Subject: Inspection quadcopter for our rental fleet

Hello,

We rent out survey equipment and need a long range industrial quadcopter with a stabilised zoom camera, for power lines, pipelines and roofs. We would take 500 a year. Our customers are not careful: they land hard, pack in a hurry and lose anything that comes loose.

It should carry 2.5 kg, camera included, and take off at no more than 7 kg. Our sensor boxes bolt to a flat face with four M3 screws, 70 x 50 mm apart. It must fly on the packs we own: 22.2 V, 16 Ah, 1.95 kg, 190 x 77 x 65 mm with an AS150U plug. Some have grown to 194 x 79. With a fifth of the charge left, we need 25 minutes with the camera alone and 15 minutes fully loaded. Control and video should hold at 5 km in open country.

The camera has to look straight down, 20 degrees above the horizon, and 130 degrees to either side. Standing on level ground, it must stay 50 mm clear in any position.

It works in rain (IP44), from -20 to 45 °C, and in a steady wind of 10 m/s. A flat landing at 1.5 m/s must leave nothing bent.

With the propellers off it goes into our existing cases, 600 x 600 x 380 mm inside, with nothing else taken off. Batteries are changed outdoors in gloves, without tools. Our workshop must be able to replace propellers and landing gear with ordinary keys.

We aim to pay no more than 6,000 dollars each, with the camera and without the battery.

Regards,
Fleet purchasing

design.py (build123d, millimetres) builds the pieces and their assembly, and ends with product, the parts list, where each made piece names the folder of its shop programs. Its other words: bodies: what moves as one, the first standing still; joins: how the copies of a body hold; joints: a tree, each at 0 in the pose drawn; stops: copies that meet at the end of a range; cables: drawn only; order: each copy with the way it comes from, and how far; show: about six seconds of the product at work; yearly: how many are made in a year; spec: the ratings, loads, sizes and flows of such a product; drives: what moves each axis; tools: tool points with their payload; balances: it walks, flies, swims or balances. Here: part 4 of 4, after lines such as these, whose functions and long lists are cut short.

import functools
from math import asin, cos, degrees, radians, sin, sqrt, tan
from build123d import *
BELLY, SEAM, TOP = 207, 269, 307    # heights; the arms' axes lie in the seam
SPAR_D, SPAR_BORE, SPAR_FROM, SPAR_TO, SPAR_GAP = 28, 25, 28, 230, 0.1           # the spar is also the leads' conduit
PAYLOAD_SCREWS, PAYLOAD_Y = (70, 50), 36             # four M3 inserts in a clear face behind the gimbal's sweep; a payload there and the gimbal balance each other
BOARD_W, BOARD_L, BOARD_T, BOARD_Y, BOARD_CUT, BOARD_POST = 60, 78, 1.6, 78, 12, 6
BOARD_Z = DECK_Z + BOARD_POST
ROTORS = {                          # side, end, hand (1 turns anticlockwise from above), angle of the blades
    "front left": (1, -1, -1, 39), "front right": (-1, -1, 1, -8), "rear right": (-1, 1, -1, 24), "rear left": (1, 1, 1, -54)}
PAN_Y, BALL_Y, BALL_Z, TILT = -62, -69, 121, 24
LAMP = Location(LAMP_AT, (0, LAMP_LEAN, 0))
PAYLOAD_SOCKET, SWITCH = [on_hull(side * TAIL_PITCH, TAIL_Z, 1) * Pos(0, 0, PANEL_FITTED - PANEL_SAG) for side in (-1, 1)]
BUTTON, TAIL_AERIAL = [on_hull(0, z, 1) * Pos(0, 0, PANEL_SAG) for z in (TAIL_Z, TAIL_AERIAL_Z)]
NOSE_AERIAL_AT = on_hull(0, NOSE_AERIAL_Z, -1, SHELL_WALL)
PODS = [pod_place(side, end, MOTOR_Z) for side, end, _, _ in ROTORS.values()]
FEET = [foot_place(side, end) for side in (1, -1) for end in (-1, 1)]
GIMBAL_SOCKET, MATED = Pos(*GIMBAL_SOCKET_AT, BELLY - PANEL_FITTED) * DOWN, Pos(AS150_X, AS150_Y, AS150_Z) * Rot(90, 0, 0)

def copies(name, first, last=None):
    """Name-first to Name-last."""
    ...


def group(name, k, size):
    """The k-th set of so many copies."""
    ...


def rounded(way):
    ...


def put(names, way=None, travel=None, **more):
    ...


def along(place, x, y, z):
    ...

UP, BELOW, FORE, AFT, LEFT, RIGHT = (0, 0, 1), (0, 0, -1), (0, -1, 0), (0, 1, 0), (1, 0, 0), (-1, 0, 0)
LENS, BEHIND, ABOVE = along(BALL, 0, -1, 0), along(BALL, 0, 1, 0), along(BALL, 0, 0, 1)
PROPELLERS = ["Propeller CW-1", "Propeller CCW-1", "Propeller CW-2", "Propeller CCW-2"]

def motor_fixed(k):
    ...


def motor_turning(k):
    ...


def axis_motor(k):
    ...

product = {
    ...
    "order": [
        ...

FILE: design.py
        {"group": "top", "steps": [
            put("Upper shell-1"), put(copies("M3 insert", 1, 4), UP, 20), put("Status lamp-1", along(LAMP, 0, 0, 1), 15),
            *[step for k in range(1, 5) for step in (
                {"group": f"seat {k}", "steps": [put(f"Motor seat-{k}"), put(group("Controller post", k, 2), UP, 25)]},
                put(f"@seat {k}", BELOW, 40))]]},
        put("@top", UP, 40),
        *[put(f"Panel gasket-{k}", along(place, 0, 0, 1), 10) for k, place in enumerate((GIMBAL_SOCKET, PAYLOAD_SOCKET, SWITCH), 1)],
        *[put(name, along(place, 0, 0, 1), 30) for name, place in (
            ("Payload socket-1", GIMBAL_SOCKET), ("Payload socket-2", PAYLOAD_SOCKET), ("Arming button-1", BUTTON), ("Power switch-1", SWITCH), ("Tail antenna-1", TAIL_AERIAL))],
        *[put(name, path=[rounded(along(place, 0, 0, -24)), [0, -end * 40, 0], [0, 0, 100]]) for name, place, end in (
            ("Button nut-1", GIMBAL_SOCKET, -1), ("Button nut-2", PAYLOAD_SOCKET, 1), ("Button nut-3", SWITCH, 1), ("Antenna nut-1", TAIL_AERIAL, 1), ("Link antenna-1", NOSE_AERIAL_AT, -1))],
        put("Hull vent-1", path=[[0, 0, 9], [0, -40, 0], [0, 0, 100]]), put("Compass-1", path=[[0, 0, 22], [0, 50, 0], [0, 0, 100]]),
        # Each speed controller's leads are pushed up the open spar, plug first, and the grommet then goes over them.
        *[put(f"Wire grommet-{k}", path=[rounded(along(pod, *move)) for move in ((-3.1, 0, 0), (0, 0, 5.5), (3.1 - SPAR_FROM, 0, 0), (0, 0, -45))]) for k, pod in enumerate(PODS, 1)],
        *[put(motor_fixed(k) + motor_turning(k), UP, 30) for k in range(1, 5)],
        put(copies("Motor screw", 1, 16), BELOW, 60), put(copies("Speed controller", 1, 4), BELOW, 45), put(copies("Controller screw", 1, 8), BELOW, 50),
        *[step for k in range(1, 5) for step in ({"group": f"cover {k}", "steps": [put(f"Pod cover-{k}"), put(f"Pod mesh-{k}", BELOW, 10)]}, put(f"@cover {k}", BELOW, 22))],
        {"group": "avionics", "steps": [
            put("Deck-1"), put(copies("Board post", 1, 4), BELOW, 10),
            {"group": "board", "steps": [put("Power board-1"), put(copies("Arm socket", 1, 4), UP, 10)]}, put("@board", UP, 20), put(copies("Deck screw", 1, 4), UP, 30),
            put(["Radio-1", "RTK receiver-1"], UP, 20), put(copies("Deck screw", 5, 8), BELOW, 10), put(copies("Soft mount", 1, 4), UP, 30), put("Flight controller-1", UP, 30)]},
        # The deck goes in tail first, and is laid down once its board is under the arm frame.
        put("@avionics", turn={"at": [0, BOARD_Y + BOARD_L / 2, BOARD_Z + BOARD_T], "axis": [1, 0, 0], "angle": -25}, path=[[0, -20, 9.3], [0, 0, 110]]),
        *[put(group("Arm plug", k, 2), path=[[7 * side, 0, 0], [0, 0, 30], [-15 * side, 0, 0], [0, 0, 70]]) for k, side in ((1, 1), (2, -1))],
        # The battery's socket and the antenna's plug are drawn through the frame's windows, and the grommets then close round their leads.
        *[put(f"Lead grommet-{k}", path=[[0, 0, 10], [0, -30 * end, 0], [0, 0, 50]]) for k, end in ((1, -1), (2, 1))],
        put(copies("Floor post", 1, 6), UP, 130),
        {"group": "floor", "steps": [
            put("Battery floor-1"), put(copies("Battery pad", 1, 2), UP, 30), put("End pad-1", AFT, 10), put("End pad-2", FORE, 10),
            put(copies("Side pad", 1, 2), RIGHT, 10), put(copies("Side pad", 3, 4), LEFT, 10)]},
        put("@floor", UP, 110), put(copies("Floor screw", 1, 6), UP, 110),
        put(copies("Bow pad", 1, 4), BELOW, 10), put(copies("Bow", 1, 2), BELOW, 20), put(copies("Bow pad", 5, 8), BELOW, 10), put(copies("Bow screw", 1, 4), BELOW, 25),
        *[put(f"Leg pad-{k}", along(foot, -1, 0, 0), 10) for k, foot in enumerate(FEET, 1)],
        *[step for k in (1, 2) for step in (
            {"group": f"skid {k}", "steps": [put(f"Skid-{k}"), put(f"Foot bracket-{2 * k - 1}", FORE, 100), put(f"Foot bracket-{2 * k}", AFT, 100)]},
            put(f"@skid {k}", along(FEET[2 * k - 1], 0, 0, -1), 35), put(group("Foot screw", k, 6), along(FEET[2 * k - 1], 1, 0, 0), 15))],
        put(["Skid plug-1", "Skid plug-3"], FORE, 15), put(["Skid plug-2", "Skid plug-4"], AFT, 15),
        put("Gimbal block-1", BELOW, 20), put(copies("Block screw", 1, 4), BELOW, 25),
        {"group": "gimbal", "steps": [
            # Each link's first half is screwed to its motor, the loom from the hollow shaft is laid in it, and the second half closes it.
            put("Pan arm right-1"), put(copies("Link pin", 1, 2), LEFT, 10), put(axis_motor(1), UP, 15), put(copies("Link screw", 1, 2), BELOW, 12),
            put("Pan arm left-1", LEFT, 25), put("Cross screw-1", LEFT, 15), put(copies("Link screw", 3, 4), BELOW, 12),
            {"group": "pan head", "steps": [put("Pan housing-1"), put("Pan stop pin-1", UP, 20), put("Lower damper plate-1", BELOW, 20), put(copies("Flange screw", 1, 4), BELOW, 10)]},
            put("@pan head", UP, 30), put(copies("Housing screw", 1, 4), UP, 10),
            {"group": "yoke", "steps": [
                put("Yoke half-2"), put("Link pin-4", UP, 10), put(axis_motor(2), AFT, 15), put("Loom socket-1", AFT, 10), put(copies("Link screw", 5, 6), FORE, 12),
                {"group": "upper yoke", "steps": [put("Yoke half-1"), put("Link pin-3", BELOW, 10)]}, put("@upper yoke", UP, 25),
                put("Cross screw-2", UP, 15), put("Cross screw-3", BELOW, 15), put(copies("Link screw", 7, 8), FORE, 12),
                {"group": "ball", "steps": [
                    put("Cradle-1"), put(["Idler bearing inner ring-1", "Idler bearing outer ring-1"], RIGHT, 10),
                    put("Pilot pin-1", LEFT, 10), put(axis_motor(3), LEFT, 15), put("Loom socket-2", LEFT, 10), put(copies("Cradle screw", 1, 4), RIGHT, 14),
                    {"group": "idler", "steps": [put("Idler pin-1"), put(copies("Tilt stop pin", 1, 2), RIGHT, 15), put("Cable sleeve-1", RIGHT, 25), put("Loom socket-3", RIGHT, 10)]}, put("@idler", RIGHT, 15),
                    put("Camera block-1", LENS, 50), put(copies("Camera screw", 1, 2), BEHIND, 12), put("Gimbal control board-1", ABOVE, 10), put(copies("Control screw", 1, 2), ABOVE, 10),
                    put("Ball rear-1", BEHIND, 50), put(copies("Back screw", 1, 2), BEHIND, 15),
                    {"group": "face", "steps": [put("Ball front-1"), put("Window-1", LENS, 10)]}, put("@face", LENS, 45), put(copies("Ball screw", 1, 4), BEHIND, 50)]},
                # No lead crosses the faces that slide: the sockets lie flush, and the plugs are pushed home afterwards.
                put("@ball", FORE, 60), put("Loom plug-2", LEFT, 10), put("Loom plug-3", RIGHT, 10),
                put("Drum cover-2", LEFT, 25), put(copies("Drum screw", 5, 8), LEFT, 15), put("Drum cover-3", RIGHT, 25), put(copies("Drum screw", 9, 12), RIGHT, 15)]},
            put("@yoke", BELOW, 60), put("Loom plug-1", AFT, 10), put("Drum cover-1", AFT, 25), put(copies("Drum screw", 1, 4), AFT, 15),
            {"group": "mount", "steps": [put("Upper damper plate-1"), put("Gimbal spigot-1", UP, 10), put(copies("Spigot screw", 1, 4), BELOW, 10), put(copies("Damper", 1, 4), BELOW, 10)]},
            put("@mount", UP, 20)]},
        put("@gimbal", BELOW, 30), put("Mount screw-1", LEFT, 15), put("Mount screw-2", RIGHT, 15), put("Gimbal plug-1", BELOW, 15),
        # The straps are laid under the floor before it goes in, and only closed here
        {"group": "pack", "steps": [put("Battery-1"), put("Battery handle-1", in_place="tied")]}, put("@pack", UP, 100), put(copies("Battery strap", 1, 2), in_place="tied"),
        {"group": "connector", "steps": [put("Battery socket-1"), put("Battery plug-1", FORE, 15)]}, put("@connector", UP, 40), put("Hatch gasket-1", UP, 20),
        {"group": "lid", "steps": [put("Hatch-1"), put(["Satellite antenna-1", "Plug pad-1"], BELOW, 25), put(copies("Hatch screw", 1, 4), UP, 15), put(copies("Screw retainer", 1, 4), BELOW, 15)]},
        put("@lid", UP, 30),
        # Each propeller is balanced on a mandrel before it goes on.
        put(PROPELLERS, UP, 15), put(copies("Clamp disc", 1, 4), UP, 15), put(copies("Propeller screw", 1, 8), UP, 20),
    ],
    "show": [
        {"move": {**{f"{name} rotor": turns * 360 for name in ROTORS}, "pan": pan, "roll": roll, "tilt": tilt}, "seconds": seconds, "steady": True}
        for turns, pan, roll, tilt, seconds in ((1, 0, 0, -TILT, 0.8), (4, -85, 0, 10, 1.2), (9, 85, 0, 10, 1.8), (12, 20, 0, 90 - TILT, 1), (14, 0, 30, -40, 0.8), (16, 0, -30, -TILT, 0.7), (17, 0, 0, 0, 0.6))],
    # 7000 g at take-off less 2500 g of payload leave 4500 g for aircraft and battery; the ball camera's 450 g are an estimate, and count as payload.
    # The loads are each rotor's full thrust, the payload at 3 g on its own face and on the gimbal's block, and a landing of 7 kg at 1.5 m/s, which bends the bows to 420 MPa at most.
    "spec": {"grams": 4950, "volts": 22.2, "ip": 44,
             "loads": [*[{"on": name, "newtons": 32, "way": [0, 0, 1]} for name in copies("Motor seat", 1, 4)], {"on": "Gimbal block-1", "newtons": 74, "way": [0, 0, -1]},
                       {"on": "Lower shell-1", "at": [0, PAYLOAD_Y, BELLY], "newtons": 74, "way": [0, 0, -1]},
                       *[{"on": name, "newtons": 170, "way": [0, 0, 1]} for name in copies("Skid", 1, 2)]]},
}
